**Six-axis robot arm for hire, 6 kg**

**Who and why**
- A rental firm hires out robot arms to small factories for loading machines and moving light parts.
- Units change site often. New users crash them, and local fitters look after them.

**Load and motion**
- Carries 6 kg at the tool flange, its centre of mass up to 100 mm beyond the flange and 50 mm off the tool axis.
- Reach of 1,400 mm from the base axis to the wrist centre.
- May hold full load at full reach without a time limit, two shifts a day.
- At least 130°/s on the first three axes and 220°/s on the last three.
- Repeats within ±0.1 mm.
- Base swings at least 280°. The tool turns at least 300° each way with its air connected.
- Comes with a small air gripper: parts to 0.5 kg, at least 12 mm of total jaw travel.

**Hire use**
- At most 150 kg, lifted by a hoist from two points.
- Running into the end of any axis at full speed may damage only a cheap, replaceable part.
- Zeroed again on site without measuring instruments.
- Any motor changed on site with the links left in place.
- Indoor workshops: drives closed against dust, the wrist also against splashes.

**Must fit**
- Pedestal top 350 mm square, four M16 on a 244 mm square. Connectors may overhang.
- Tools to ISO 9409-1-40-4-M6.
- The firm's control cabinet: six 230 V servo drives, 4.4 kW of motors in all, and air at 0.6 MPa.

**Business**
- 300 a year, middle-priced. Repair cost matters as much as purchase price.
- The maker is a machinery builder with sheet-metal, welding, machining and assembly shops. Regional suppliers offer forgings, plastics, castings, gears, rubber and surface treatment.

# The design

**What 6 kg at 1,400 mm asks of each axis**

The links are 135 mm from base axis to shoulder, 565 mm to the elbow, then a forearm 680 mm long and 175 mm above the elbow axis. Reach is 135 + 565 + √(680² + 175²) = 1,402 mm. The flange lies 141 mm beyond the wrist centre, so the load's centre is 241 mm from J5 along the tool axis, or 246 mm with its 50 mm offset.

- J2: links and 6 kg at the flange come to about 412 Nm, an estimate still to be confirmed. The load's 100 mm overhang adds 6 × 9.81 × 0.1 = 6 Nm.
- J3: (6 × 0.94 + 4.4 × 0.75 + 9 × 0.5 + 22 × 0.06) × 9.81 ≈ 145 Nm, with estimated link masses.
- J4, J5: 6 × 9.81 × 0.246 = 14.5 Nm, and about 3 for the wrist itself.
- J6: 6 × 9.81 × 0.05 = 3 Nm.

Rated torque is motor torque × ratio × 0.8 (0.7 for strain-wave gears), capped by the reducer.

| Axis | Motor, ratio | Needs, Nm | Rated, Nm | Speed |
|---|---|---|---|---|
| J1 | 1.5 kW, 92:1 | acceleration only | 360 | 163°/s |
| J2 | 1.5 kW, 121:1 | 418 | 470 | 148°/s |
| J3 | 1 kW, 81:1 | 145 | 205 | 220°/s |
| J4 | 200 W, 100:1 | 18 | 45 | 250°/s |
| J5 | 100 W, 107:1 | 18 | 23 | 270°/s |
| J6 | 100 W, 67:1 | 3 | 7 | 337°/s |

The motors add up to the cabinet's 4.4 kW. J1 has no weight to lift. Stretched out it has about 56 kg·m², so its 1,080 Nm peak reaches full speed in 56 × 2.84 / 1,080 = 0.15 s.

**Where the motors and links go**

| Choice | Taken | Rejected, and why |
|---|---|---|
| J1–J3 gears | cycloidal reducers with their own main bearings | planetary: 3 arcmin of play is 1.2 mm at 1,400 mm |
| Lower arm | one casting on the right, motors on the left | fork: its left cheek must pass a J2 motor that ends 238 mm from the centre |
| J3 motor | on the elbow | at the shoulder with a rod: saves 5.1 × 9.81 × 0.565 = 28 Nm on J2, which has 52 to spare, but adds a linkage |
| J6 motor | in the forearm, with belt and mitre gears | in the wrist: its two cables would have to bend across J5's 230° of travel |
| J1 motor | beside the axis, with spur gears | on the axis: it blocks the way for the cables |

The belt and mitre gears have a price: J5's movement also turns J6, and the controller must correct it.

**Joints that carry peak torque**

Nine M10 screws hold the arm to the J2 reducer. At 40 kN each and a friction of 0.15 they slip at 40 × (6 × 0.062 + 3 × 0.040) × 0.15 = 2.95 kNm, twice the 1,400 Nm peak. Hardened washers 22 mm across keep the aluminium seat at 40,000 / 285 = 140 MPa. Dowels in the three large reducers enter slots that point at the axis, so the pilot centres and the dowel only clocks.

The elbow joint's nine M8 screws, at 24 kN each, slip at 24 × (6 × 0.039 + 3 × 0.023) × 0.15 = 1.09 kNm, against a peak of 600 Nm.

**Crashing into the end of travel**

- J1's lug meets a soft 20 mm steel pin in the base at ±167°. The pin bends and is replaced. It should absorb 245 J against 225 J at full speed and reach.
- J2 and J3 each have a horn on the lower arm with a polyurethane damper round it. Estimates are 230 J at 23 kN and 110 J at 19 kN. The J3 horn sees 19,000 × 12.5 / (23 × 29.4² / 6) ≈ 72 MPa, against a yield of 165.
- None of these energies counts a motor that keeps pushing. At peak torque that adds about 1,080 × 0.1 = 108 J at J1, 1,400 × 0.157 = 220 J at J2 and 600 × 0.105 = 63 J at J3. Either the drives must be shown to cut out on contact, or the pin and dampers must grow.
- J4 to J6 have no stops yet. Before release they need ones with replaceable buffers that spare the strain-wave gears and leave J6 at least 300° each way. Those 600° rule out a fixed lug, so J6 needs a stop that is carried round; so does J4, unless it gives up part of its full turn. J5 needs less travel to make room for a buffer: about 1° past its range the wrist body strikes the forearm, casting on casting. Each buffer has then to be sized so that the gear bears the motor's push and the rotor's sudden halt.

The pin settles the base's material. With 13 kN at the lug's lower edge, 30 mm above a seat 28 deep, edge pressure reaches about 240 MPa. That is well beyond A356, so the base is ductile iron.

**Materials and processes at 300 a year**

Patterns and core boxes pay at this volume; dies for links of this size don't.

| Pieces | Material | Process and what it asks |
|---|---|---|
| Base | ductile iron | cored sand casting, milled |
| Turret, lower arm, elbow housing, forearm, wrist body | A356, heat-treated to T6 | cored sand casting: draft, about 3 mm of stock on seats, openings for cores |
| Covers, J4 drive housing | A356 | sand casting, machined faces |
| J1 and J4 gears, J4 hollow shaft | 16MnCr5 | turned, hobbed, case-hardened, ground |
| Wrist shafts and hub, J1 cable tube, tool flange | C45 | turned; bearing seats ground |
| J4 bracket, adapter plate, fingers | 6061-T6 | milled |
| J6 sleeve, bearing carrier, nose cap, pulleys | 6061-T6 | turned |
| J4 cable tube | 6061-T6 | sawn from tube |
| Connector plate, battery cover, motor plates, harness tongue | S235 | laser-cut |
| Harness plate | 5052-H32 | laser-cut |
| Gaskets | NBR, 1 mm | laser-cut |
| Dampers | TPU | milled from plate |
| Battery board | FR4 | etched and assembled |

Bought parts include the motors with brakes and absolute encoders, reducers, bearings, seals, belts, mitre gears, connectors, conduit and the gripper.

**One harness through six joints**

Twelve motor cables, two air tubes and an earth lead rise through a 38 mm bore in J1. A spiral in the base shares J1's twist. At J2 and J3 the bundle leaves the castings in closed conduit, as one loop each. Four cables and both tubes pass J4 in a tube of 22 mm bore. Outside the wrist, a coil of air hose pays out as J6 turns.

The two plugs on the base differ in size, so they can't be swapped. Each motor cable runs unbroken from the base to its motor, so replacing one means threading it through the arm again.

**Build and repair**

The order is base, J1 reducer, turret, J1 and J2 drives, lower arm, then the elbow with its J3 drive. The J4 drive is built and run on the bench and enters the elbow from the front through a 120 mm bore. Forearm, wrist, belts, harness, covers and gripper follow.

- J1's motor lifts out of an open bay once the conduit loop above it is held aside.
- J2's and J3's pull out to the left with their input gears, which pass the 40 mm seals.
- J4's slides out at the back through a keyhole opening.
- J5's and J6's are under the forearm covers, on slotted plates that also tension the belts.

For zeroing, a 6 mm pin passes J1 to J3, a 4 mm pin passes J5 with the left cover off, and a 4 mm key fits notches at J4 and J6.

**Check against the brief**

| Target | Verdict |
|---|---|
| 6 kg, held without limit | met on rated torque by estimate; J2 has the least margin, 11%, so fast cycles that stay at full reach may have to slow for motor heat; gear, bearing and belt life at two shifts a day is still to be worked out |
| Reach 1,400 mm | met, 1,402 |
| 130 and 220°/s | met, lowest 148 and 250 |
| ±0.1 mm | to be tested; J1's spur gears alone allow about 0.12 mm of total play at full reach |
| Base swing, tool turn | met, 330° and ±360°; hose life to be tested |
| Gripper | travel met, 14 mm; 60 N × 0.25 = 15 N of grip holds 5 N of weight at rest, but J1's hardest start at full reach adds at least 0.5 × 1.6 × 1,080 / 56 = 15 N sideways, so the controller must limit acceleration or the fingers need pads with more friction |
| 150 kg, two lifting points | to be weighed, about 131 kg expected; two M12 seats 226 mm apart |
| End-of-travel crash | J1–J3 to be tested, with well under 10% to spare in J1's pin once the load's overhang is counted, and too little if the motor keeps pushing, which has to be settled first; missed on J4–J6, which have controller limits but no stops |
| Zeroing | met, with pins and a key |
| Motor change, links in place | met, with the arm propped while a motor, and so its brake, is out; a loose prop can slip, so for J2 and J3 the arm must hang from the hoist by its two lifting seats, forearm level and elbow ahead of the shoulder, or it can still tip forward about J2 |
| Dust and splashes | to be tested; gears and covers are sealed, but cables lie open in the turret's bay, which needs a cover if dust gets into their plugs |
| Pedestal and tool flange | met; foot about 295 × 292 mm |
| Cabinet and air | met, 4.4 kW at 230 V; gripper works at 0.6 MPa |
| Middle price, repair cost | neither is costed yet |

One more weak spot: the two conduit loops may brush each other with J2 far back and the forearm raised. Their paths must be worked out for that corner of the range, and one loop rerouted if they touch.

design.py (build123d, millimetres) builds the pieces and their assembly, and ends with product, the parts list, where each made piece names the folder of its shop programs. Its other words: bodies: what moves as one, the first standing still; joins: how the copies of a body hold; joints: a tree, each at 0 in the pose drawn; flexible: thin and springy; couples: gears, screws, belts and cables; cables: drawn only; order: each copy with the way it comes from, and how far; show: about six seconds of the product at work; stands: false if it is held, hung or bolted down; mounted: what a wall, door or bench holds; yearly: how many are made in a year; spec: the ratings, loads, sizes and flows of such a product; drives: what moves each axis; tools: tool points with their payload; unit: two parts of one bought reducer or screw. Part 1 of 5:

FILE: design.py
"""Six-axis industrial robot arm: 6 kg at 1400 mm, with a pneumatic two-finger gripper.

Each link is drawn in its own frame: x forward, y to the robot's left, z up.
Round parts are drawn about their own z axis.
"""
import math
from collections import namedtuple
from functools import cache

from build123d import *


# ---------------------------------------------------------------- axes
J2_OUT, J2_UP = 135, 455
ARM_LENGTH = 565
J4_UP = 175
J5_OUT = 680
POSE = {"J1": 90, "J2": -38, "J3": 45, "J4": 0, "J5": 104, "J6": 0}
RANGE = {"J1": (-165, 165), "J2": (-70, 110), "J3": (-85, 75), "J4": (-180, 180), "J5": (-115, 115), "J6": (-360, 360)}
OVERRUN = 2  # past each end of its range J2 or J3 meets its damper
ZERO_POSE = {"J1": 0, "J2": 0, "J3": -80}  # here a gauge pin passes each joint; the wrist's axes are gauged at 0

# ---------------------------------------------------------------- shop standards
STOCK, DRAFT, LEAD, BLEND = 3, 1.5, 0.5, 8  # machining stock, draft in degrees, lead-in chamfer, fillet between cast forms
PLAY, WIDE_PLAY = 0.04, 0.1  # off a pilot's diameter: up to 110, and above
TIGHT, SMALL_TIGHT = 0.015, 0.01  # k5 seats of bearings: from 20 across, and below
CLEARANCE = {3: 3.4, 4: 4.5, 5: 5.5, 6: 6.6, 8: 9, 10: 11, 16: 18}
HEAD = {3: 5.5, 4: 7, 5: 8.5, 6: 10, 8: 13, 10: 16, 16: 24}  # ISO 4762
COUNTERBORE = {3: 6.5, 4: 8, 5: 10, 6: 11, 16: 30}
NUT = {4: (7, 3.2), 5: (8, 4.7)}  # ISO 4032: flats and height
WASHER = {"Turret washer": (10, 18, 1.5), "Shoulder washer": (10, 22, 3), "Elbow washer": (8, 17, 3), "End washer": (4, 12, 1)}  # thread, outside and thickness
ANCHOR_WASHER = (28, 2.5)
HEX_KEY = {3: 2.5, 4: 3, 5: 4, 6: 5, 8: 6, 10: 8, 16: 14}
PITCH = {3: 0.5, 4: 0.7, 5: 0.8, 6: 1, 8: 1.25, 10: 1.5, 12: 1.75}
LARGE_PIN, SMALL_PIN = (6, 16), (4, 10)  # dowels that clock a joint; gauge pins have the same diameters
PIN_PLAY, PIN_TRAVEL, PIN_SPARE = 0.06, 1, 0.5  # across and along a dowel's slot, and in the depth of a small dowel's hole
DIAMOND_LAND, DIAMOND_WAIST = 1.2, 2.8  # of the 4 mm diamond pin that clocks J4
KEY, KEYSEAT = (3, 8), 1.8  # DIN 6885 A on the wrist's shafts, 3 wide like the keys of the 8 mm motor shafts, and its depth
GASKET_T, GASKET_GAP = 1, 0.8  # flat rubber, free and squeezed
BUSH_D, BUSH_GRIP, BUSH_LIP, BUSH_PAD = 40, 10, (46, 2.5), 80  # harness bush, and the pad that it sits in
CONDUIT_D, CONDUIT_NECK, CONDUIT_FLANGE_T = 34.5, (40, 12), 5  # corrugated conduit NW29, and the neck and flange of its rigid elbows
CONDUIT_BEND, CONDUIT_SOCKET, CONDUIT_TURNS = 38, 18, (90, 45, 90, 90)  # the elbows' radius, straight end and angles, from the turret upward
CONDUIT_SCREWS, CONDUIT_OUTLINE = [(29, 0), (-29, 0)], [(42, 0, 7), (0, 33, 25), (-42, 0, 7), (0, -33, 25)]
GLANDS, GLAND_PITCH, GLAND_THREAD = {12: (15, 18, 6), 16: (19, 22, 8)}, 1.5, 8  # EN 62444: flats, height and bore for each thread
GREASE_THREAD, GREASE_PITCH, PORT_FACE, PORT_WAY, GREASE_WAY = 10, 1, 18, 8, 6  # M10x1 ports, their spot face and bore, and the passage beyond
NIPPLE, OUTLET_PLUG = (5.5, 11, 10.5), (8, 14, 3)  # DIN 71412 A and DIN 908: length of thread, width and height of head
DAMPER_T, DAMPER_BRIDGE, DAMPER_SCREW = 25, 18, (6, 5, 9.5)  # the screw is ISO 7379: shoulder, thread and its length

Cut = namedtuple("Cut", "kind face spots size depth cast", defaults=[0])
Turned = namedtuple("Turned", "z outside inside grooves", defaults=[(), ()])  # steps are (diameter, length) from z upward
Gear = namedtuple("Gear", "module teeth z width")
Motor = namedtuple("Motor", "frame length pilot pilot_h circle screw flange shaft shaft_l key")
Cycloid = namedtuple("Cycloid", "flange flange_t circle screw count pilot back nose carrier top sun crank posts tap dowel")
Wave = namedtuple("Wave", "housing output generator flange_z flange_t holes screw taps tap tap_depth dowel")
Clip = namedtuple("Clip", "bore width band reach screw")  # a P-clip; reach is from its screw to its loop
Stop = namedtuple("Stop", "inner outer lean horn block")  # radii, and degrees: forward of the arm's line, half the horn, and each block of the damper


def face(way, x=0, y=0, z=0):
    """The plane through a point that looks that way."""
    normal = Vector(*[(way[1] == axis) * int(way[0] + "1") for axis in "XYZ"])
    return Plane((x, y, z), x_dir=(0, 1, 0) if way[1] == "X" else (1, 0, 0), z_dir=normal)


def side(y):
    """A side view, x and z, at that y."""
    return face("-Y", y=y)


def polar(radius, angle):
    return radius * math.cos(math.radians(angle)), radius * math.sin(math.radians(angle))


def radial(plane, radius, angle, z=0):
    """The plane that looks outward from a cylinder about another plane's normal."""
    return Plane(plane.location * Rot(0, 0, angle) * face("+X", radius, 0, z).location)


def pad_face(x, y, z, lean):
    """A face that looks along +y; its own y points at an angle forward of upright."""
    return Plane(face("+Y", x, y, z).location * Rot(0, 0, lean - 180))


def leaning(radius, angle):
    """A point (x, z) of a side view, at an angle forward of upright."""
    return polar(radius, 90 - angle)


def ring(circle, count, start=0):
    return [polar(circle / 2, start + 360 * k / count) for k in range(count)]


def corners(width, height, x=0, y=0):
    return [(x + a * width / 2, y + b * height / 2) for a, b in ((1, 1), (-1, 1), (-1, -1), (1, -1))]


def clusters(*holes):
    """One cluster of (radius, angle) on each of a carrier's three posts."""
    return [polar(radius, post + angle) for post in (90, 210, 330) for radius, angle in holes]


def seen(spots, source, target):
    """Spots of one plane in the coordinates of a parallel one."""
    return [tuple(target.to_local_coords(source.from_local_coords(spot)))[:2] for spot in spots]


def from_left(*spots):
    """Spots of a side view, on a face that looks along +y."""
    return [(x, -z) for x, z in spots]


CENTRE = [(0, 0)]

# ---------------------------------------------------------------- bought drives, at catalogue sizes
MAIN_MOTOR = Motor(100, 192, 95, 4, 115, 8, 10, 22, 45, 6)  # flange FF115 of IEC 60072
ELBOW_MOTOR = MAIN_MOTOR._replace(length=160)
ROLL_MOTOR = Motor(60, 102, 50, 3, 70, 5, 7, 14, 30, 5)
WRIST_MOTOR = Motor(40, 104, 30, 2.5, 46, 4, 5, 8, 25, 3)
POWER_PLUG, SIGNAL_PLUG = (26, 54), (22, 40)  # thread, and height of the elbow's centre over the socket
SOCKET_TOP, SOCKET_THREAD = 78, 8  # from the axis of a 100 mm motor
POWER_FROM_END, SIGNAL_FROM_END = 98, 18
SHAFT_THREAD = 19  # M8 in the end of a 22 mm shaft
PLUG_REACH, SADDLE, SHIELD_CLAMP = 52, (8, 6), (40, 46, 19)
SMALL_SOCKETS, SMALL_SOCKET_H, SMALL_PLUG, SMALL_NOSE = (53, 73), 6, (14, 18, 10), (12, 8)  # the power plug is oblong
ROUND_PLUG, ROUND_NOSE = 12, 8  # and the encoder's is round
MOTOR_FLUTES, MOTOR_FLUTE, MOTOR_SEAM = (-0.17, 0, 0.17), 5, 0.8  # of the 100 mm motors; the places are shares of the frame

J1_REDUCER = Cycloid(222, 20, 204, 8, 12, 188, -28, 32, 160, 42, 54, 48, clusters((70, -18), (70, 0), (70, 18)), 10, [polar(68, 123)])
J2_REDUCER = Cycloid(222, 15, 204, 8, 16, 188, -30, 38, 160, 50, 24, 40, clusters((62, -17), (40, 0), (62, 17)), 10, [polar(64, 90)])
J3_REDUCER = Cycloid(159, 12, 145, 6, 16, 130, -40, 18, 104, 23, 18, 26, clusters((39, -15), (23, 0), (39, 15)), 8, [polar(41, 90)])
CORD, CORD_GROOVE = 2, (2.7, 1.6)  # O-rings
O_RINGS = {"main case": 189, "main carrier": 152, "elbow case": 131, "elbow carrier": 94, "tube": 41, "motor": 91,
           "roll motor": 46, "gear case": 61, "J4 reducer": 103, "J4 output": 80, "hub": 37, "J6 reducer": 49}  # bores
J4_REDUCER = Wave(Turned(-7.9, [(106 - PLAY, 7.9), (142, 10), (120, 8)], [(44, 2.9), (84, 9), (114.1, 14)], [(O_RINGS["J4 reducer"], -6, CORD_GROOVE[0])]),
                  Turned(-4, [(83.6, 8.5), (114, 21.5)], [(81, 18), (48, 12)]),
                  Turned(-8, [(38, 5), (80.8, 7)], [(33, 12)]), 0, 10, ring(132, 12, 15), 5, ring(100, 16), 5, 10, [polar(50, 360 / 32)])
J5_REDUCER = Wave(Turned(-7, [(79, 7), (63 - PLAY, 22)], [(18, 1), (24, 5), (46, 13.5), (38.1, 9.5)]),
                  Turned(-0.5, [(45.6, 12.5), (38, 14)], [(44, 10.5), (19, 5), (14, 1), (0, 10)]),
                  Turned(-14.3, [(10, 6.8), (15, 6.5), (17, 1), (43.8, 7), (12, 3), (10, 5)]), -7, 7, ring(71, 6), 4, ring(27, 6), 5, 9, [polar(13.5, 30)])
J5_BEARINGS = {"input": Turned(-6, [(24, 5)], [(15.06, 5)]), "pilot": Turned(10, [(19, 5)], [(10.06, 5)])}  # a 6802 and a 6800, one on each side of the cam
J6_REDUCER = Wave(Turned(-6, [(52 - PLAY, 6), (73, 7), (56, 14)], [(37, 18.5), (31.1, 8.5)], [(O_RINGS["J6 reducer"], -4.5, CORD_GROOVE[0])]),
                  Turned(-3, [(36.6, 15), (31, 12)], [(35, 13), (0, 14)]),
                  Turned(-6, [(18, 4), (34.8, 7)], [(8, 11)]), 0, 7, ring(65, 6), 4, ring(17, 6), 4, 9, [polar(12, 30)])
RATIO = {"J1": 32.54, "J2": 121, "J3": 81, "J4": 50, "J5": 80, "J6": 50}  # with the case held
J1_RATIO = RATIO["J1"] - 1  # against the carrier, on which the J1 motor rides; with the spur gears 92.19
INPUT_SLEEVE, INPUT_SEAL = 40, (40, 55, 8)
SEAL_DEPTH = 16  # under the motor's face
BEARINGS = {"6910": (50, 72, 12), "6807": (35, 47, 7), "6806": (30, 42, 7), "6900": (10, 22, 6)}
END_SCREW = (4, 8)  # a button head, set in thread locker, and a wide washer hold a hub against its shaft's collar
CLIPS = {"Lead clip": Clip(14, 12, 1.5, 14, 5), "Cable clip": Clip(22, 12, 2, 19, 5), "Hose clip": Clip(8, 10, 1.2, 10, 4)}


def case_dowel(reducer):
    return [polar(reducer.circle / 2, 180 / reducer.count)]


def dowel_hole(plane, spots, pin, spare=0):
    """For half of the pin, and a depth to spare."""
    return Cut("dowel", plane, spots, pin[0], pin[1] / 2 + spare)


def dowel_slot(plane, spots):
    """For a reducer's dowel. It points at the axis, so that the pilot alone centres and the dowel only clocks."""
    return Cut("slot", plane, spots, LARGE_PIN[0] + PIN_PLAY, LARGE_PIN[1] / 2 + 1)


def outward(plane, spot):
    """At a spot, with x pointing away from the plane's origin."""
    return Plane(plane.location * Pos(*spot) * Rot(0, 0, math.degrees(math.atan2(spot[1], spot[0]))))


# ---------------------------------------------------------------- base; its connector box points along +x
FOOT, FOOT_T, FOOT_CORNER, ANCHOR_SQUARE, ANCHOR_SEAT = 292, 19, 10, 244, 15
ANCHOR_SPOTS = corners(ANCHOR_SQUARE, ANCHOR_SQUARE)
DRUM_R, DRUM_WALL, BASE_H = 141, 14, 186
DECK_UNDER, DECK_TOP = 128, 150
BOX_END, BOX_HALF, BOX_LOW, BOX_HIGH, BOX_WALL = 205, 90, 29, 147, 10
BOX_MID = (BOX_LOW + BOX_HIGH) / 2
WINDOW, HATCH, HATCH_X = (140, 84), (58, 80), 159
# J1 runs into a soft steel pin that bends and is then replaced: 245 J in 35 degrees at 13 kN, against 225 J at full speed and reach
STOP_R, CRUSH_PIN, CRUSH_SEAT, CRUSH_BOSS, BUFFER = 178, (20, 90), 28, 44, (30, 40)
J1_ZERO_R = DRUM_R - DRUM_WALL / 2
PLATE, PLATE_T = (172, 112), 4
PLATE_SCREWS = [(x, y) for x in (-74, 0, 74) for y in (-50, 50)]
# heavy-duty connectors of two sizes, so that they can't be swapped: place, screw holes and cut-out
CONNECTORS = {"10B": ((48, 0), (32, 83), (35, 65)), "6B": ((-34, 0), (32, 70), (35, 52))}
CONNECTOR_FLANGE_T, CONNECTOR_BACK, CONNECTOR_LEVERS = 6, 17, 57
AIR_INLETS, BULKHEAD, EARTH_SPOT = [(7, -34), (7, -15)], (8, 14), (7, 18)
EARTH_WASHER_T, EARTH_LUG_T, EARTH_LUG_LENGTH, EARTH_BARREL = 0.6, 0.8, 16, 4.5
LID, LID_T, LID_SCREWS = (74, 108), 2, corners(56, 94)  # battery cover
BOARD, BOARD_T, BOARD_HOLES, STANDOFF, STANDOFF_D = (54, 76), 1.6, corners(46, 68), 8, 4.2
BATTERY_PLUG, CELLS, CELL_PEGS = (0, 33), [(-9, 22), (9, 22)], [(6, -2.75), (-6, -49.23)]  # on the board
BUNDLE_R, TIE_X, TIE, TONGUE_T, TONGUE_SCREWS = 17, 110, (7.6, 1.8), 5, [(172, -16), (172, 16)]  # the harness is tied to a steel tongue
TONGUE_EDGE = [(184, 25, 4), (150, 25, 20), (TIE_X + 5, 21, 1), (TIE_X + 5, BUNDLE_R), (TIE_X - 5, BUNDLE_R), (TIE_X - 5, 21, 1), (TIE_X - 11, 21, 3)]
TONGUE_OUTLINE = TONGUE_EDGE + [(x, -y, *rest) for x, y, *rest in TONGUE_EDGE[::-1]]
BOX_FLOOR, TONGUE_SEAT = BOX_LOW + BOX_WALL, BOX_LOW + 1.5
DECK = face("+Z", z=DECK_TOP)
BOX_FACE = face("+X", BOX_END, 0, BOX_MID)
HATCH_FACE = face("+Y", HATCH_X, BOX_HALF + 1, BOX_MID)
BASE_CUTS = [
    Cut("flat", face("-Z", z=-2 * STOCK), CENTRE, (FOOT + 6, FOOT + 6), 2 * STOCK),
    Cut("drill", face("-Z"), ANCHOR_SPOTS, CLEARANCE[16], FOOT_T),
    Cut("dowel", face("-Z"), ring(272, 2, 90), 10, 10),
    Cut("sink", face("+Z", z=FOOT_T), ANCHOR_SPOTS, COUNTERBORE[16], FOOT_T - ANCHOR_SEAT),
    Cut("clear", DECK.offset(STOCK), CENTRE, J1_REDUCER.flange + 4, STOCK, J1_REDUCER.pilot - 2 * STOCK),
    Cut("seat", DECK, CENTRE, J1_REDUCER.pilot, DECK_TOP - DECK_UNDER + 1, J1_REDUCER.pilot - 2 * STOCK),
    Cut("tap through", DECK, ring(J1_REDUCER.circle, J1_REDUCER.count), 8, DECK_TOP - DECK_UNDER),
    Cut("flat", BOX_FACE.offset(5), CENTRE, (2 * BOX_HALF + 4, BOX_HIGH - BOX_LOW + 4), 5),
    Cut("tap", BOX_FACE, PLATE_SCREWS, 5, 9),
    Cut("flat", HATCH_FACE.offset(2), CENTRE, (LID[0] + 2, LID[1] + 2), 2),
    Cut("tap", HATCH_FACE, LID_SCREWS, 4, 8.5),
    Cut("sink", face("-Z", z=BOX_LOW), TONGUE_SCREWS, COUNTERBORE[5], TONGUE_SEAT - BOX_LOW),
    Cut("drill", face("-Z", z=BOX_LOW), TONGUE_SCREWS, CLEARANCE[5], BOX_WALL),
    dowel_slot(DECK, case_dowel(J1_REDUCER)),
    Cut("dowel", face("+Z", z=BASE_H), [(J1_ZERO_R, 0)], LARGE_PIN[0], 10),
    Cut("dowel", face("+Z", z=BOX_HIGH), [(STOP_R, 0)], CRUSH_PIN[0], CRUSH_SEAT)]

# ---------------------------------------------------------------- turret
TURRET_UNDER, RIM_R, RIM_TOP, SKIRT = 189, 160, 202, [(131, 211, 20), (116, 234)]  # the skirt sweeps up into the body
# height, then how far the body reaches forward, back, right and left
TURRET_ROWS = [(203, 150, 140, 138, 156), (221, 142, 127, 124, 150), (240, 142, 124, 121, 148), (275, 152, 123, 120, 146), (310, 170, 118, 117, 140),
               (340, 182, 104, 108, 126), (365, 180, 82, 92, 104), (385, 162, 52, 70, 76), (398, 128, 12, 42, 42)]
TURRET_ROOM = [(212, 130, 116, 113, 138), (240, 132, 114, 111, 138), (275, 141, 113, 110, 136), (308, 158, 107, 106, 129),
               (334, 169, 95, 98, 116), (348, 170, 84, 90, 106)]
SHOULDER_R, SHOULDER_FACE, J2_SEAT, J2_WALL, J2_MOTOR_Y = 128, -22, -12, 23, 46
SCOOP_R = 126
LUG_R, LUG_END, LUG_HALF, LUG_Z = 165, 192, 25, (177, 212)
SIDE_PAD, SIDE_PAD_Y = (-64, 238), -112
# A horn on the arm carries a polyurethane damper, which meets a square lug at each end. Full speed at full reach with 6 kg, and gravity,
# bring 230 J; a block takes them in 20 mm and 9 degrees at 23 kN
J2_STOP = Stop(115, 139, -9, 8, 26)
J2_STOP_LUG, J2_STOP_Y = [(114, 0), (140, 0, 2), (142, 18, 60), (140, 36), (126, 36)], -49  # (radius, angle from its face)
J2_ZERO = leaning(120, -50)
DRAIN, DRAIN_D, DRAIN_SPOT = face("+Y", 60, 133, 217), 10, (14, 12)  # from the lowest point of the turret's room; its spot face's diameter and depth
BAY_FRONT, BAY_FLOOR, ROOF = 50, 247, 360
HARNESS_AT, HARNESS_HEADING, HARNESS_PLATE_T, HARNESS_SCREWS = (-14, -17), 174, 6, [(-28, 17), (-28, -17)]
HARNESS_OUTLINE = [CONDUIT_OUTLINE[0], CONDUIT_OUTLINE[1], (-37, 24, 8), (-37, -24, 8), CONDUIT_OUTLINE[3]]
HARNESS_FACE = Plane(Pos(*HARNESS_AT, ROOF) * Rot(0, 0, HARNESS_HEADING - 90))
HUB_R, GEAR_ROOM, GEAR_ROOM_TOP = 84, 121, 224
J1_MOTOR_ANGLE, J1_MOTOR_Z, J1_BOSS_R, PINION_ROOM, PINION_FLOOR = 112, 250, 68, 46, 200
J1_WHEEL, J1_PINION = Gear(1.5, 76, 6, 16), Gear(1.5, 26, 23, 19)
J1_CENTRES = J1_WHEEL.module * (J1_WHEEL.teeth + J1_PINION.teeth) / 2
J1_GEAR_Z, J1_GEAR_SCREWS = 198, ring(66, 6)
J1_TUBE_D, J1_TUBE_SCREWS = 44, ring(56, 4)
J1_GEAR_BLANK = Turned(0, [(80, 6), (117, 16), (55, 4), (50 + TIGHT, 12)], [(52, 3), (46, 35)])
J1_PINION_BLANK = Turned(0, [(34, 23), (42, 19)], [(22, 42)])
J1_TUBE = Turned(-5, [(66, 5), (J1_TUBE_D - 0.1, 130)], [(38, 135)], [(O_RINGS["tube"], z, CORD_GROOVE[0]) for z in (116, 5)])  # sealed in the turret and in the carrier
J1_SEAT = Plane(DECK.location * Rot(0, 0, J1_MOTOR_ANGLE - 30))  # the pinion lies between two posts of the carrier
J1_MOTOR_FACE = Plane(Rot(0, 0, J1_MOTOR_ANGLE) * Pos(J1_CENTRES, 0, J1_MOTOR_Z))
UNDERSIDE = face("-Z", z=TURRET_UNDER)
CARRIER_FACE = face("-Z", z=DECK_TOP + J1_REDUCER.top)
# Both grease ports of J1 are on the turret's left flank. From the nipple a passage leads down through the carrier to the discs;
# the old grease rises through the gears and leaves beside the pinion
J1_GREASE_R, J1_GREASE_ANGLE, J1_PORT_Y, J1_PORT_PAD = 68, 5, 152, (62, 46, 8, -13, 221)  # the passage on the carrier; the pad's size, corner and middle
J1_PASSAGE = seen([polar(J1_GREASE_R, J1_GREASE_ANGLE)], J1_SEAT, Plane.XY)[0]
J1_INLET, J1_OUTLET = face("+Y", J1_PASSAGE[0], J1_PORT_Y, 218), face("+Y", J1_MOTOR_FACE.origin.X, J1_PORT_Y, 232)
J2_AXIS = face("+Y", J2_OUT, 0, J2_UP)
J2_FACE = face("-Y", J2_OUT, J2_SEAT, J2_UP)
J2_MOTOR_FACE = J2_AXIS.offset(J2_MOTOR_Y)
J2_INLET = [(68, 0)]  # grease goes in beside the motor and comes out through the arm


def motor_holes(motor):
    return ring(motor.circle, 4, 45)


def motor_taps(plane):
    return Cut("tap", plane, motor_holes(MAIN_MOTOR), MAIN_MOTOR.screw, 17)


def motor_seat(plane, pad, wall):
    """Face, pilot, seal seat and screw holes for a 100 mm motor on the axis of its reducer."""
    return [Cut("clear", plane.offset(STOCK), CENTRE, pad, STOCK, INPUT_SLEEVE),
            Cut("seat", plane, CENTRE, MAIN_MOTOR.pilot, MAIN_MOTOR.pilot_h + 1, INPUT_SLEEVE),
            Cut("seat", plane.offset(-MAIN_MOTOR.pilot_h - 1), CENTRE, INPUT_SEAL[1], SEAL_DEPTH - MAIN_MOTOR.pilot_h - 1, INPUT_SLEEVE),
            Cut("clear", plane.offset(-SEAL_DEPTH), CENTRE, INPUT_SLEEVE + 8, wall - SEAL_DEPTH + 1, INPUT_SLEEVE),
            motor_taps(plane)]


def bush_seat(pad):
    """Face, hole and screw holes for a harness bush and the flange that holds it."""
    return [Cut("clear", pad.offset(STOCK), CENTRE, BUSH_PAD + 2, STOCK, BUSH_D - 2 * STOCK),
            Cut("seat", pad, CENTRE, BUSH_D, 24, BUSH_D - 2 * STOCK),
            Cut("tap through", pad, CONDUIT_SCREWS, 5, 24)]


def stop_face(stop, turned, way):
    """The angle of the face that a damper meets when the arm has turned that far, and on by the overrun."""
    return turned + stop.lean + way * (OVERRUN + stop.horn + stop.block)


def damper_screws(stop):
    return [(x, stop.outer + DAMPER_BRIDGE / 2) for x in (-11, 11)]


def reducer_seat(plane, reducer, sunk):
    """Counterbore, pilot bore, screw holes and dowel slot for the case of a cycloidal reducer."""
    cast = reducer.pilot - 2 * STOCK
    return [Cut("clear", plane.offset(sunk), CENTRE, reducer.flange + 2, sunk, cast),
            Cut("seat", plane, CENTRE, reducer.pilot, 2 - reducer.back, cast),
            Cut("tap", plane, ring(reducer.circle, reducer.count), reducer.screw, 2 * reducer.screw + 3),
            dowel_slot(plane, case_dowel(reducer))]


TURRET_CUTS = [
    Cut("clear", UNDERSIDE.offset(STOCK), CENTRE, 2 * RIM_R + 4, STOCK, GEAR_ROOM - 2 * STOCK),
    Cut("seat", UNDERSIDE, CENTRE, J1_REDUCER.carrier, CARRIER_FACE.origin.Z - TURRET_UNDER, GEAR_ROOM - 2 * STOCK),
    Cut("clear", CARRIER_FACE, CENTRE, GEAR_ROOM, GEAR_ROOM_TOP - CARRIER_FACE.origin.Z, GEAR_ROOM - 2 * STOCK),
    Cut("clear", face("-Z", z=GEAR_ROOM_TOP - STOCK), CENTRE, GEAR_ROOM, STOCK, 38),
    Cut("seat", face("-Z", z=GEAR_ROOM_TOP), CENTRE, BEARINGS["6910"][1], BEARINGS["6910"][2], 38),
    Cut("clear", face("-Z", z=GEAR_ROOM_TOP + BEARINGS["6910"][2]), CENTRE, 64, 1, 38),
    Cut("seat", face("-Z", z=GEAR_ROOM_TOP + BEARINGS["6910"][2] + 1), CENTRE, J1_TUBE_D, 14, 38),
    Cut("tap", CARRIER_FACE, seen(J1_REDUCER.posts, J1_SEAT, CARRIER_FACE), 10, 22),
    dowel_slot(CARRIER_FACE, seen(J1_REDUCER.dowel, J1_SEAT, CARRIER_FACE)),
    Cut("dowel", UNDERSIDE, [(-J1_ZERO_R, 0)], LARGE_PIN[0], 32),
    Cut("drill", CARRIER_FACE, seen([J1_PASSAGE], Plane.XY, UNDERSIDE), GREASE_WAY, J1_INLET.origin.Z + PORT_WAY / 2 + 1 - CARRIER_FACE.origin.Z),
    Cut("face", J1_MOTOR_FACE.offset(STOCK), CENTRE, 2 * J1_BOSS_R + 1, STOCK),
    Cut("seat", J1_MOTOR_FACE, CENTRE, MAIN_MOTOR.pilot, MAIN_MOTOR.pilot_h + CORD_GROOVE[1], MAIN_MOTOR.pilot - 2 * STOCK),
    Cut("clear", J1_MOTOR_FACE.offset(-7), CENTRE, PINION_ROOM, J1_MOTOR_Z - 7 - PINION_FLOOR),
    motor_taps(J1_MOTOR_FACE),
    *reducer_seat(J2_FACE, J2_REDUCER, J2_SEAT - SHOULDER_FACE),
    Cut("dowel", face("-Y", J2_OUT, SHOULDER_FACE, J2_UP), [J2_ZERO], LARGE_PIN[0], 46),
    *motor_seat(J2_MOTOR_FACE, 168, J2_MOTOR_Y - J2_WALL),
    Cut("tap through", J2_MOTOR_FACE, J2_INLET, 6, J2_MOTOR_Y - J2_WALL),
    *[Cut("sink", port.offset(STOCK), CENTRE, PORT_FACE, STOCK) for port in (J1_INLET, J1_OUTLET)],
    Cut("clear", DRAIN.offset(DRAIN_SPOT[1]), CENTRE, *DRAIN_SPOT),
    Cut("tap through", HARNESS_FACE, HARNESS_SCREWS, 5, ROOF - TURRET_ROOM[-1][0]),
    Cut("drill", DRAIN, CENTRE, DRAIN_D, 15)]
J1_PORTS = [Cut("tap", port, CENTRE, GREASE_THREAD, 10) for port in (J1_INLET, J1_OUTLET)]
J1_GREASE_WAYS = [Cut("drill", J1_INLET, CENTRE, PORT_WAY, round(J1_PORT_Y - J1_PASSAGE[1]) + 1),
                  Cut("drill", J1_OUTLET, CENTRE, PORT_WAY, round(J1_PORT_Y - J1_MOTOR_FACE.origin.Y - PINION_ROOM / 2) + 2)]

# ---------------------------------------------------------------- lower arm; z runs from J2 to J3
ARM_LOW_R, ARM_TOP_R, ARM_FRONT_R, ARM_BACK_R = 103, 68, 820, 2800
ARM_PARTING, ARM_BEVEL, ARM_WALL, ARM_EDGE = -76, 9, 8, 7
ARM_OUTER = [(-104, -150), (-104, 130, 1500), (-123, 470, 1200), (-123, 700)]  # (y, z, radius), seen from the front
ARM_INNER = [(-70, 700), (-70, 455, 300), (-47, 320, 600), (-37, 130, 300), (-37, -150)]
J2_TRACK, J2_TRACK_Y = (110, 144), -52  # the groove in which the damper of J2 lies and the shoulder's lugs run
J2_BAY = (146, 68, 12, 40, 146)  # it widens for the damper's bridge, and to pass the turret's conduit elbow: size, corner and middle
ARM_BUSHES = [pad_face(-26, -40, 226, 205), pad_face(-42, -49, 370, 265)]
ARM_EARTH, ARM_GLAND = face("+Y", -76, -43, 306), face("+Y", -76, -42, 254)
STOP_HUMP, HUMP_AT = [(ARM_INNER[0][0], 43.8, 69.8), (ARM_PARTING, 44, 70), (-94, 36, 59), (-113, 15, 30)], (27, 480)  # y and half axes of the swelling that carries the damper of J3
# J3 brings 110 J in the same way; a block takes them in 11 mm and 6 degrees at 19 kN
J3_STOP, J3_PLINTH, HORN_PILLAR = Stop(94, 117, 166, 8, 20), (56, 7), 30
STOPS = {"J2": (J2_STOP, pad_face(0, J2_TRACK_Y, 0, J2_STOP.lean)), "J3": (J3_STOP, pad_face(0, ARM_INNER[0][0] + J3_PLINTH[1], ARM_LENGTH, J3_STOP.lean))}
J3_ZERO = (102, 209)  # radius, and angle forward of the arm's line
J2_OUTLET, J3_OUTLET = [polar(55, 270)], [polar(36, 270)]  # for grease, each over a crank of its reducer
J2_RECESS, J2_WEB, J3_RECESS, J3_WEB = 156, 26, 102, 24
J2_NOSE_ROOM = 190
J3_SEAT = -50
J2_OUTPUT = face("+Y", y=J2_SEAT - J2_REDUCER.top)
J3_OUTPUT = face("+Y", y=J3_SEAT - J3_REDUCER.top, z=ARM_LENGTH)
J2_HEADS, J3_HEADS = side(J2_OUTPUT.origin.Y - J2_WEB), face("-Y", y=J3_OUTPUT.origin.Y - J3_WEB, z=ARM_LENGTH)
ARM_LOW_FACE, ARM_TOP_FACE = face("+Y", y=J2_TRACK_Y), face("+Y", y=ARM_INNER[0][0], z=ARM_LENGTH)
ARM_HOLES = [*[Cut("tap", seat, damper_screws(stop), DAMPER_SCREW[1], 11) for stop, seat in STOPS.values()],
             Cut("dowel", ARM_LOW_FACE, from_left(J2_ZERO), LARGE_PIN[0], 10), Cut("dowel", ARM_TOP_FACE.offset(1), from_left(leaning(*J3_ZERO)), LARGE_PIN[0], 11)]
ARM_GLAND_CUTS = [Cut("tap through", ARM_GLAND, CENTRE, 12, 12)]
ARM_CUTS = [
    Cut("clear", J2_OUTPUT.offset(2 * STOCK), CENTRE, J2_NOSE_ROOM - 16, STOCK),
    Cut("seat", J2_OUTPUT.offset(STOCK), CENTRE, J2_REDUCER.carrier, STOCK),
    Cut("clear", J3_OUTPUT.offset(2 * STOCK), CENTRE, 2 * ARM_TOP_R - 8, STOCK),
    Cut("seat", J3_OUTPUT.offset(STOCK), CENTRE, J3_REDUCER.carrier, STOCK),
    dowel_slot(J2_OUTPUT, from_left(*J2_REDUCER.dowel)),
    dowel_slot(J3_OUTPUT, from_left(*J3_REDUCER.dowel)),
    *[cut for pad in ARM_BUSHES for cut in bush_seat(pad)],
    *[Cut("clear", pad.offset(STOCK), CENTRE, 28, STOCK) for pad in (ARM_EARTH, ARM_GLAND)],
    Cut("tap through", ARM_EARTH, CENTRE, 5, 16),
    *ARM_HOLES,
    Cut("clear", J2_HEADS.offset(STOCK), CENTRE, J2_RECESS - 8, STOCK),
    Cut("clear", J3_HEADS.offset(STOCK), CENTRE, J3_RECESS - 6, STOCK),
    Cut("drill", J2_HEADS, J2_REDUCER.posts, CLEARANCE[10], J2_WEB),
    Cut("drill", J3_HEADS, J3_REDUCER.posts, CLEARANCE[8], J3_WEB),
    Cut("tap through", J2_HEADS, J2_OUTLET, 6, J2_WEB),
    Cut("tap through", J3_HEADS, J3_OUTLET, 6, J3_WEB)]

# ---------------------------------------------------------------- elbow housing; its origin is on J3
ELBOW_R, ELBOW_FACE, J3_WALL, J3_MOTOR_Y, MOTOR_PAD = 89, -60, 22, 45, 144
BARREL_BACK, BARREL_FRONT, BARREL_R, COLLAR_R, COLLAR_X, BARREL_WALL = -84, 243, 76, 81, 222, 8
WEB_BACK, WEB_FRONT, WEB_EDGE = (-78, 150), (182, 140), 5
ELBOW_ROOM = [(-57, 170), (-57, 86, 8), (100, 86, 8), (123, 96, 4), (125, 170)]
J3_STOP_LUG = [(80, 0), (118, 0, 2), (118, 13, 10), (80, 46)]  # (radius, angle from its face) for the upward stop
J3_STOP_NOTCH, J3_NOTCH_Y = [(ELBOW_R - 1, 0), (130, 0), (130, -30), (ELBOW_R + 1, -30)], -35  # in the web's edge: the downward stop's square face
# Two M12 eyebolts (DIN 580) lift the robot; with J2 at -13 and J3 at 13 its centre of mass hangs midway between them
LIFT_SPOTS, LIFT_THREAD, LIFT_BOSS, LIFT_SEAT = [(-26, 0), (200, 0)], 12, 34, (60, 77)  # the seat's inner and outer radius in the barrel
# The J4 motor comes straight out at the back, through a keyhole: radius, half width and reach of its slot, and corner
ELBOW_OPENING, ELBOW_RIM, KEYHOLE_BLEND = (64, 34, 80, 6), (75, 44, 91, 12), 10
ELBOW_COVER_SCREWS = [*[polar(70, angle) for angle in (0, 180, 270)], (24, 85.5), (-24, 85.5)]
# The J4 drive is built and run on the bench, and goes in from the front; all of it but its flange passes the pilot's bore
J4_SEAT, J4_PILOT, J4_PILOT_H, J4_MOTOR_X, BRACKET_T, BRACKET_WALL = 214, 120, 5, 47, 39, 17
J4_WHEEL, J4_PINION = Gear(1, 60, 9, 10), Gear(1, 30, 13, 12)
J4_CENTRES = J4_WHEEL.module * (J4_WHEEL.teeth + J4_PINION.teeth) / 2
BRACKET_OUTLINE = [(17, 35.5, 30), (-17, 35.5, 30), (-51, 6, 10), (-51, -26, 10), (-31, -46, 12), (-31, -76, 9), (31, -76, 9), (31, -46, 12), (51, -26, 10), (51, 6, 10)]
BRACKET_SCREWS, J4_PLUGS = [polar(44, angle) for angle in (0, 180, 210, 330)], [polar(28, angle) for angle in (20, 160)]
WHEEL_ROOM, PINION_POCKET, DOG, BEARING_FLOAT = 64, (35, 31.5), 6, 1
DRIVE_FOOT, DRIVE_WAIST, DRIVE_BORE, DRIVE_TRIM = (102, 12), 60, 42, 116  # as cast; the foot stays within a circle midway between the gears
DRIVE_SPIGOT, DRIVE_FLANGE, DRIVE_LENGTH = 7, 8, J4_SEAT - J4_MOTOR_X - BRACKET_T
DRIVE_HOUSING = Turned(-DRIVE_SPIGOT, [(WHEEL_ROOM - PLAY, DRIVE_SPIGOT), (J4_PILOT - WIDE_PLAY, DRIVE_LENGTH), (142, DRIVE_FLANGE)],
                       [(DRIVE_BORE - 2, DRIVE_LENGTH), (BEARINGS["6807"][1], BEARINGS["6807"][2]), (106, DRIVE_FLANGE)], [(O_RINGS["gear case"], -5.5, CORD_GROOVE[0])])  # what the lathe leaves of the casting
CIRCLIP, CIRCLIP_Z = (31.3, 38.7, 1.5), 169  # DIN 471 33 x 1.5 in its groove 31.3 x 1.6: it holds the wave generator against the front bearing, which locates the shaft
J4_SHAFT = Turned(0, [(35 + TIGHT, 7), (38, 2), (62, 10), (38, 131), (35 + TIGHT, 6.5), (33 - PLAY, 17.5)], [(27, 174)], [(CIRCLIP[0], CIRCLIP_Z, CIRCLIP[2] + 0.1)])
DOG_SLOT = (DOG + 0.1, DOG + 5.5)  # width and depth
J4_PINION_BLANK = Turned(0, [(26, 13), (32, 12)], [(14, 25)])
J4_TUBE, J4_TUBE_X = (25, 1.5), (43, 262)
TUBE_BUSH, TUBE_SEAL, TUBE_LINER = (28, 5), (25, 32, 4), (19, 10, 2.5)  # at the tube's free end; the liner's bore, length and lip
ELBOW_COVER_T, ELBOW_COVER_EDGE, ELBOW_COVER_SEAT, RIM_STOCK = 14, 6, 6, 2
ELBOW_COVER_ROOM, ELBOW_COVER_WALL = (61, 31, 77, 8), 5
ZERO_NOTCH = 4  # a gauge key lies in a pair of notches, at J4 and at J6
J3_FACE, J3_MOTOR_FACE = side(J3_SEAT), face("+Y", y=J3_MOTOR_Y)
J4_AXIS = face("+X", z=J4_UP)
ELBOW_BACK = face("-X", BARREL_BACK, 0, J4_UP)
ELBOW_BUSH = pad_face(8, BARREL_R + 2, J4_UP + 8, 200)
ELBOW_GLANDS = {thread: face("+Y", -55, ELBOW_BUSH.origin.Y, J4_UP + up) for thread, up in ((16, -4), (12, 22))}  # the J3 cables come out again here
ELBOW_GLAND_CUTS = [Cut("tap through", pad, CENTRE, thread, 18) for thread, pad in ELBOW_GLANDS.items()]
LEAD_CLIP_AT, LIFT_FACE = (-62, -20), face("+Z", z=J4_UP + LIFT_SEAT[1])
J3_INLET = radial(side(0), ELBOW_R, 160, -15)  # grease goes in at the back of the boss and comes out through the arm
ELBOW_CUTS = [
    *reducer_seat(J3_FACE, J3_REDUCER, J3_SEAT - ELBOW_FACE),
    Cut("dowel", side(ELBOW_FACE), [leaning(J3_ZERO[0], J3_ZERO[1] - ZERO_POSE["J3"])], LARGE_PIN[0], 1 - ELBOW_FACE),
    *motor_seat(J3_MOTOR_FACE, 200, J3_MOTOR_Y - J3_WALL),
    Cut("tap", J3_MOTOR_FACE, [LEAD_CLIP_AT], 5, 12),
    *bush_seat(ELBOW_BUSH),
    *[Cut("clear", pad.offset(STOCK), CENTRE, 30, STOCK) for pad in ELBOW_GLANDS.values()],
    Cut("clear", J4_AXIS.offset(BARREL_FRONT), CENTRE, 144, BARREL_FRONT - J4_SEAT - STOCK, 138),
    Cut("clear", J4_AXIS.offset(J4_SEAT + STOCK), CENTRE, 144, STOCK, J4_PILOT - 2 * STOCK),
    Cut("seat", J4_AXIS.offset(J4_SEAT), CENTRE, J4_PILOT, 23, J4_PILOT - 2 * STOCK),
    Cut("tap", J4_AXIS.offset(J4_SEAT), J4_REDUCER.holes, 5, 13),
    Cut("notch", J4_AXIS.offset(BARREL_FRONT), [(COLLAR_R - 5, 0, 0)], ZERO_NOTCH, 2),
    Cut("clear", ELBOW_BACK.offset(STOCK), CENTRE, 2 * BARREL_R + 4, STOCK, 2 * ELBOW_OPENING[0]),
    Cut("flat", ELBOW_BACK.offset(STOCK), [(0, ELBOW_RIM[2] - 15)], (2 * ELBOW_RIM[1] + 4, 34), STOCK),
    Cut("tap", ELBOW_BACK, ELBOW_COVER_SCREWS, 4, 9),
    Cut("sink", LIFT_FACE.offset(STOCK + 1), LIFT_SPOTS, LIFT_BOSS + 2, STOCK + 1),
    Cut("tap through", LIFT_FACE, LIFT_SPOTS, LIFT_THREAD, LIFT_SEAT[1] - LIFT_SEAT[0] + 1),
    Cut("tap through", J3_INLET, CENTRE, 6, 28)]

# ---------------------------------------------------------------- forearm; x runs along J4, from above J3
J4_OUTPUT_X = J4_SEAT + DRIVE_FLANGE + 26
FLANGE_R, FLANGE_BACK, FLANGE_FRONT, NECK_R, NECK_BORE_R, NECK_ROOT_R = 75, J4_OUTPUT_X - 2, 256, 40, 29, 44.5
FOREARM_END, FOREARM_R, SHOULDER_Y, SIDE_Y, SIDE_R = 368, 57, 46, 55, 52.5  # centre of its round rear end, and its section
EAR_R, EAR_SIDE_R, FORK_HALF, FORK_ROOT = 62, 57, 47, J5_OUT - 79
ROOM_R, ROOM_HALF, WINDOW_HALF, TRAY_R, TRAY_Y = 49, 39, 26, 40, 49
COVER_TOP, COVER_INSIDE, COVER_R, COVER_SEAT = 78.5, 74, 42, 4
COVER_BOSS_R = {-1: 42, 1: 52}  # right, left
CREASE = [(372, -44), (510, 15), (J5_OUT, 41)]
COVER_SCREWS = [(FOREARM_END - 46, 0), *[(x, z) for x in (395, 505, 615) for z in (-46, 46)], *[(J5_OUT + x, z) for x, z in (polar(50, 35), polar(50, -35))]]
BELT_PITCH, BELT_WIDTH, BELT_BACK, BELT_Y, BELT_LENGTH = 3, 6, 1.3, 66.5, {"J5": 300, "J6": 435}
MOTOR_TEETH, DRIVEN_TEETH, GROOVE, GROOVE_DEPTH, PITCH_LINE = 24, 32, 2, 1.2, 0.38  # 3M profile
TOOTH_TIP = 0.3  # HTD 3M: the radius on a pulley's teeth, which clears the fillet at the root of the belt's
MOTOR_PLATE, MOTOR_PLATE_T, MOTOR_PLATE_Y, PLATE_SLOTS, SLOT_TRAVEL = (46, 76), 4, 46, corners(26, 64), 3
AIR_HOLES, AIR_WALL = [(578, 8), (578, 28)], face("-Z", z=-FOREARM_R - 1.5)  # bulkhead fittings under the forearm
CLIP_POST, CLIP_POST_Y = (415, -19), (-26, -13)  # a clip squeezes the grommet of the wrist's lines on the J4 axis
COVER_CLIP_AT, J5_ZERO = (630, -18), (0, 45)
GASKET_EDGE = [(FOREARM_END - 52, 52, 51), (J5_OUT - 21, 52, 20), (J5_OUT - 10, 56, 20), (J5_OUT + 56, 56, 55)]
GASKET_OUTLINE = GASKET_EDGE + [(x, -z, r) for x, z, r in GASKET_EDGE[::-1]]
GASKET_WINDOW = [(*corner, TRAY_R) for corner in corners(J5_OUT - FOREARM_END + 2 * TRAY_R + 2, 2 * TRAY_R + 2, (FOREARM_END + J5_OUT) / 2)]


def pulley_d(teeth):
    return round(teeth * BELT_PITCH / math.pi - 2 * PITCH_LINE, 2)


def belt_centres(length):
    free = length - BELT_PITCH * (MOTOR_TEETH + DRIVEN_TEETH) / 2
    return round((free + math.sqrt(free ** 2 - 2 * (BELT_PITCH * (DRIVEN_TEETH - MOTOR_TEETH) / math.pi) ** 2)) / 4, 1)


MOTOR_PULLEY = Turned(0, [(17, 10.5), (18.06, 1), (pulley_d(MOTOR_TEETH), 8), (18.06, 1)], [(8, 20.5)])
MOTOR_PULLEY_RIM = (11.5, 8)  # where its teeth begin, and their width
PULLEY_FLANGE = (27, 18, 1)  # outside, bore and thickness
DRIVEN_PULLEY = Turned(0, [(pulley_d(DRIVEN_TEETH), 9)], [(10, 7), (14, 2)])
WAYS = {"J5": "+Y", "J6": "-Y"}  # J5 is driven on the left, J6 on the right
SIDES = {axis: face(way, y=int(way[0] + "1") * SIDE_Y) for axis, way in WAYS.items()}
EARS = {axis: Plane(plane.location * Pos(J5_OUT, 0, 0)) for axis, plane in SIDES.items()}
PLATE_SEATS = {axis: Plane(EARS[axis].location * Pos(-belt_centres(BELT_LENGTH[axis]), 0, MOTOR_PLATE_Y - SIDE_Y)) for axis in WAYS}
SIDE_FACE = [((FOREARM_END + J5_OUT + 4) / 2, 0)], (J5_OUT - FOREARM_END + 2 * EAR_SIDE_R + 2, 2 * EAR_R)  # middle and size
FOREARM_CUTS = [
    *[cut for axis in WAYS for cut in (
        Cut("flat", SIDES[axis].offset(STOCK), *SIDE_FACE, STOCK),
        Cut("pocket", PLATE_SEATS[axis].offset(SIDE_Y - MOTOR_PLATE_Y), CENTRE, (MOTOR_PLATE[0] + 2 * SLOT_TRAVEL, MOTOR_PLATE[1] + 2), SIDE_Y - MOTOR_PLATE_Y),
        Cut("seat", EARS[axis], CENTRE, 63, SIDE_Y - FORK_HALF + 1, 63 - 2 * STOCK),
        Cut("tap through", EARS[axis], J5_REDUCER.holes, 4, SIDE_Y - FORK_HALF),
        Cut("tap", SIDES[axis], COVER_SCREWS[:5], 4, 9.5),
        Cut("tap through", SIDES[axis], COVER_SCREWS[5:], 4, SIDE_Y - FORK_HALF),
        Cut("tap through", PLATE_SEATS[axis], PLATE_SLOTS, 4, MOTOR_PLATE_Y - ROOM_HALF))],
    Cut("dowel", EARS["J5"], from_left(J5_ZERO), SMALL_PIN[0], SIDE_Y - FORK_HALF + 1),
    Cut("tap through", face("+Y", y=CLIP_POST_Y[1]), from_left(CLIP_POST), 5, CLIP_POST_Y[1] - CLIP_POST_Y[0]),
    Cut("clear", face("-X", FLANGE_BACK - STOCK), CENTRE, 2 * FLANGE_R + 4, STOCK, 20),
    Cut("seat", face("-X", FLANGE_BACK), CENTRE, 114 + WIDE_PLAY, J4_OUTPUT_X - FLANGE_BACK, 20),
    Cut("seat", face("-X", J4_OUTPUT_X), CENTRE, J4_TUBE[0] + 0.1, 15, 20),
    Cut("back face", face("-X", FLANGE_FRONT), CENTRE, 2 * FLANGE_R + 4, 6, 2 * NECK_ROOT_R),
    Cut("drill", face("-X", J4_OUTPUT_X), J4_REDUCER.taps, CLEARANCE[5], FLANGE_FRONT - J4_OUTPUT_X),
    dowel_hole(face("-X", J4_OUTPUT_X), seen(J4_REDUCER.dowel, face("+X"), face("-X")), SMALL_PIN, PIN_SPARE),
    Cut("notch", face("-X", FLANGE_BACK), [(FLANGE_R, 0, 0)], ZERO_NOTCH, FLANGE_FRONT - FLANGE_BACK + 1),
    Cut("tap through", AIR_WALL, seen(AIR_HOLES, Plane.XY, AIR_WALL), 10, 11)]

# ---------------------------------------------------------------- wrist; x runs along J6, from J5
WRIST_R, WRIST_HALF, SNOUT_END, SNOUT_HALF, SNOUT_DEPTH = 60, 45, 98, 41, 45
J5_OUTPUT_Y, J5_WEB, HUB_SEAT_Y, SLEEVE_SEAT_X, SLEEVE_D = SIDE_Y - 26, 9, -36, 82, 32
CHAMBER_R, CHAMBER_Y = 49, (-23, 17)
J6_SPAN = 47  # between the J6 shaft's bearings
HUB_SCREWS, SLEEVE_SCREWS = ring(52, 6, 30), ring(42, 4, 45)

MITRE, MITRE_FACE, MITRE_BACK, MITRE_HUB = Gear(1.25, 20, 0, 0), 4, 28, 18
CROSS_SEAL = (10, 19, 7)  # between the cross shaft's bearings, its lip toward the mitre gears: it keeps their grease off the J6 belt
WRIST_HUB = Turned(MITRE_BACK, [(40 - PLAY, 8), (62, 5), (33, 6), (30 + TIGHT, 8)], [(22, 6), (CROSS_SEAL[1], CROSS_SEAL[2] + 1), (16, 5), (19, 2), (22, 6)],
                   [(O_RINGS["hub"], MITRE_BACK + 2.5, CORD_GROOVE[0])])
BEARING_CARRIER = Turned(FORK_HALF, [(63 - PLAY, SIDE_Y - FORK_HALF), (79, 5)], [(42, 7 + 1.5), (39, 4.5)])  # its bearing floats
# The seal's track is a little under the bearing seats, so that the outer bearing passes it untouched
CROSS_SHAFT = Turned(10, [(8 - 0.02, 18), (10 + SMALL_TIGHT, 6), (CROSS_SEAL[0] - PLAY, 15), (10 + SMALL_TIGHT, 6), (13, 7.5), (10 - 0.02, 6.8)])
J6_SLEEVE = Turned(MITRE_BACK, [(SLEEVE_D - PLAY, 54), (50, 5)], [(22, 6), (19, J6_SPAN), (22, 6)])
# The shaft is relieved between its two seats; the bearings are tight on it and slide into the sleeve, whose shoulders take the thrust, one each way
J6_SHAFT = Turned(10, [(8 - 0.02, 18), (10 + SMALL_TIGHT, 6), (10 - PLAY, J6_SPAN), (10 + SMALL_TIGHT, 6), (13, 5), (8 - 0.02, 10.8)])
FLAT, CENTRE_HOLE = 0.5, 2.5  # depths on a shaft
MITRE_KEY, PULLEY_KEY = (19, 8), (64.5, 10)  # the middle of a keyseat, and the shaft's size there
J6_FLAT = (8, SNOUT_END + J6_REDUCER.generator.z + 1, 10)  # for the wave generator: diameter, start and length
WRIST_PLUGS = [radial(side(0), WRIST_R + 0.5, angle) for angle in (-65, -140)]  # the mitre gears' room is filled to two thirds at one while the other vents
SNOUT_CLIP_AT, SPACER = (72, 5), (8, 30)
NOSE_CAP, NOSE_SEAT = Turned(0.5, [(80, 29.5)], [(73.5, 6.5), (56.2, 15), (44, 3), (50, 5)]), 23
FLANGE_SEAL = (40, 50, 5)
TOOL_FLANGE, TOOL_FACE = Turned(22, [(40, 9), (50 - PLAY, 12)], [(31 + PLAY, 2), (0, 9), (25, 10)]), 43  # ISO 9409-1-40-4-M6
TOOL_SCREWS, TOOL_DOWEL = ring(40, 4, 45), [(0, 20)]
SNOUT = face("+X", SNOUT_END)
J5_HEADS = side(J5_OUTPUT_Y - J5_WEB)
WRIST_CUTS = [
    Cut("clear", face("+Y", y=WRIST_HALF), CENTRE, 68, WRIST_HALF - J5_OUTPUT_Y - 5, 62),
    Cut("clear", face("+Y", y=J5_OUTPUT_Y + 5), CENTRE, 68, 3),
    Cut("seat", face("+Y", y=J5_OUTPUT_Y + 2), CENTRE, 38 + PLAY, 2),
    Cut("drill", face("+Y", y=J5_OUTPUT_Y), J5_REDUCER.taps, CLEARANCE[5], J5_WEB + STOCK),
    dowel_hole(face("+Y", y=J5_OUTPUT_Y), from_left(*J5_REDUCER.dowel), SMALL_PIN, PIN_SPARE),
    Cut("dowel", face("+Y", y=WRIST_HALF), from_left(J5_ZERO), SMALL_PIN[0], 8),
    Cut("tap", face("+Y", y=SNOUT_HALF), from_left(SNOUT_CLIP_AT), 4, 10),
    Cut("clear", side(-WRIST_HALF), CENTRE, 64, WRIST_HALF + HUB_SEAT_Y, 34),
    Cut("seat", side(HUB_SEAT_Y), CENTRE, 40, CHAMBER_Y[0] - HUB_SEAT_Y + 1, 34),
    Cut("clear", side(CHAMBER_Y[1]), CENTRE, 38, J5_HEADS.origin.Y - CHAMBER_Y[1]),
    Cut("tap", side(HUB_SEAT_Y), HUB_SCREWS, 4, 8.5),
    Cut("flat", SNOUT.offset(STOCK + 1), CENTRE, (2 * SNOUT_HALF + 4, 2 * SNOUT_DEPTH + 4), STOCK + 1),
    Cut("seat", SNOUT, CENTRE, 52, SNOUT_END - SLEEVE_SEAT_X, SLEEVE_D - 2 * STOCK),
    Cut("seat", face("+X", SLEEVE_SEAT_X), CENTRE, SLEEVE_D, 40, SLEEVE_D - 2 * STOCK),
    Cut("tap", SNOUT, J6_REDUCER.holes, 4, 9),
    Cut("tap", face("+X", SLEEVE_SEAT_X), SLEEVE_SCREWS, 3, 7),
    *[Cut("tap through", port, CENTRE, 6, WRIST_R - CHAMBER_R + 1) for port in WRIST_PLUGS]]

# ---------------------------------------------------------------- gripper; z runs along J6, the jaws slide along y
ADAPTER, ADAPTER_OFFSET, ADAPTER_T, ADAPTER_RECESS, ADAPTER_SEAT = (64, 100), -16, 10, 2, 3.5
GRIPPER_FOOT, GRIPPER_BODY, GRIPPER_RAIL, GRIPPER_SCREWS = (60, 52, 5), (34, 52, 45), (22, 60, 53), corners(48, 32)
GRIPPER_DOWELS, ADAPTER_CLIP = [(24, 0), (-24, 0)], face("+X", ADAPTER[0] / 2, -35, (ADAPTER_T - ADAPTER_RECESS) / 2)
JAW_Y, JAW_STROKE, TANG = 15, 7, (12, 8, 18)
AIR_PORTS, FITTING_LENGTH, FITTING_OUTLET = (9, 32), 22, (14, 9)  # the outlet's reach, and its height over the port
RACK_PINION, RACK_Z = 8, 41
FINGER_WIDTH, FINGER_SCREWS, STOP_SCREW_OUT = 16, (5, 14), 20
FINGER_CHEEK, TANG_PLAY = 2, 0.1  # beside the slot that locates it on the jaw's tang, and in that slot
FINGER_OUTLINE = [(TANG[1] / 2 - FINGER_CHEEK, 1), (11, 1), (11, 21, 3), (16, 21), (16, 47), (-2, 47), (-2, 21), (TANG[1] / 2 - FINGER_CHEEK, 21, 2.5)]
FINGER_SLOT = [(*corner, 2.5) for corner in corners(TANG[0] + TANG_PLAY, 25, 0, 8)]
ADAPTER_CUTS = [
    Cut("seat", face("-Z", z=-ADAPTER_RECESS), CENTRE, 50, ADAPTER_RECESS),
    Cut("dowel", face("-Z"), seen(TOOL_DOWEL, Plane.XY, UNDERSIDE), 6, 5),
    Cut("drill", face("+Z", z=ADAPTER_T), TOOL_SCREWS, CLEARANCE[6], ADAPTER_T),
    Cut("sink", face("+Z", z=ADAPTER_T), TOOL_SCREWS, COUNTERBORE[6], ADAPTER_T - ADAPTER_SEAT),
    Cut("tap through", face("+Z", z=ADAPTER_T), GRIPPER_SCREWS, 5, ADAPTER_T + ADAPTER_RECESS),
    dowel_hole(face("+Z", z=ADAPTER_T), GRIPPER_DOWELS, SMALL_PIN),
    Cut("tap", ADAPTER_CLIP, CENTRE, 4, 8)]

# ---------------------------------------------------------------- holes of the turned and milled parts
J1_GEAR_CUTS = [Cut("sink", face("+Z", z=22), J1_GEAR_SCREWS, COUNTERBORE[5], 6), Cut("drill", face("+Z", z=22), J1_GEAR_SCREWS, CLEARANCE[5], 22)]
J1_TUBE_CUTS = [Cut("drill", face("-Z", z=J1_TUBE.z), J1_TUBE_SCREWS, CLEARANCE[4], -J1_TUBE.z)]
DRIVE_HOUSING_CUTS = [Cut("tap through", face("-Z"), seen(BRACKET_SCREWS, Plane.XY, UNDERSIDE), 5, DRIVE_FOOT[1] + 2),
                      Cut("drill", face("+Z", z=DRIVE_LENGTH + DRIVE_FLANGE), J4_REDUCER.holes, CLEARANCE[5], DRIVE_FLANGE)]
BRACKET_TOP, BRACKET_MOTOR = face("+Z", z=BRACKET_T), face("-Z", y=-J4_CENTRES)
BRACKET_CUTS = [
    Cut("seat", BRACKET_TOP, CENTRE, WHEEL_ROOM, BRACKET_T - BRACKET_WALL),
    Cut("seat", face("+Z", z=BRACKET_WALL), CENTRE, BEARINGS["6807"][1], BEARINGS["6807"][2] + BEARING_FLOAT),
    Cut("drill", BRACKET_TOP, BRACKET_SCREWS, CLEARANCE[5], BRACKET_T),
    Cut("seat", face("-Z"), CENTRE, *TUBE_SEAL[1:]),
    Cut("seat", face("-Z", z=TUBE_SEAL[2]), CENTRE, TUBE_BUSH[0], TUBE_BUSH[1] + 0.5),
    Cut("seat", BRACKET_MOTOR, CENTRE, ROLL_MOTOR.pilot, ROLL_MOTOR.pilot_h + CORD_GROOVE[1]),
    Cut("clear", BRACKET_MOTOR, CENTRE, *PINION_POCKET),  # blind, so that the gears run in a closed case
    Cut("tap", BRACKET_MOTOR, motor_holes(ROLL_MOTOR), 5, 9.5),
    Cut("tap through", face("-Z"), seen(J4_PLUGS, Plane.XY, UNDERSIDE), 6, BRACKET_WALL)]
ELBOW_COVER_CUTS = [Cut("flat", face("-Z", z=-RIM_STOCK), CENTRE, (2 * ELBOW_RIM[0] + 4, 2 * ELBOW_RIM[2] + 4), RIM_STOCK + GASKET_GAP),
                    Cut("notch", face("+Z", z=ELBOW_COVER_T), [(*spot, angle) for spot, angle in zip(ELBOW_COVER_SCREWS, (0, 180, 270, 90, 90))], COUNTERBORE[4], ELBOW_COVER_T - ELBOW_COVER_SEAT),
                    Cut("drill", face("+Z", z=ELBOW_COVER_SEAT), ELBOW_COVER_SCREWS, CLEARANCE[4], ELBOW_COVER_SEAT - GASKET_GAP)]
WRIST_HUB_CUTS = [Cut("drill", face("+Z", z=5 - HUB_SEAT_Y), HUB_SCREWS, CLEARANCE[4], 5)]
BEARING_CARRIER_CUTS = [Cut("drill", face("+Z", z=SIDE_Y + 5), J5_REDUCER.holes, CLEARANCE[4], 5)]
J6_SLEEVE_CUTS = [Cut("drill", face("+Z", z=SLEEVE_SEAT_X + 5), SLEEVE_SCREWS, CLEARANCE[3], 5)]
NOSE_CAP_CUTS = [Cut("notch", face("+Z", z=30), [(x, y, math.degrees(math.atan2(y, x))) for x, y in J6_REDUCER.holes], COUNTERBORE[4], 30 - NOSE_SEAT),
                 Cut("drill", face("+Z", z=NOSE_SEAT), J6_REDUCER.holes, CLEARANCE[4], NOSE_SEAT - 7),
                 Cut("notch", face("+Z", z=30), [(0, -25, -90), (0, -33, -90)], ZERO_NOTCH, 2)]
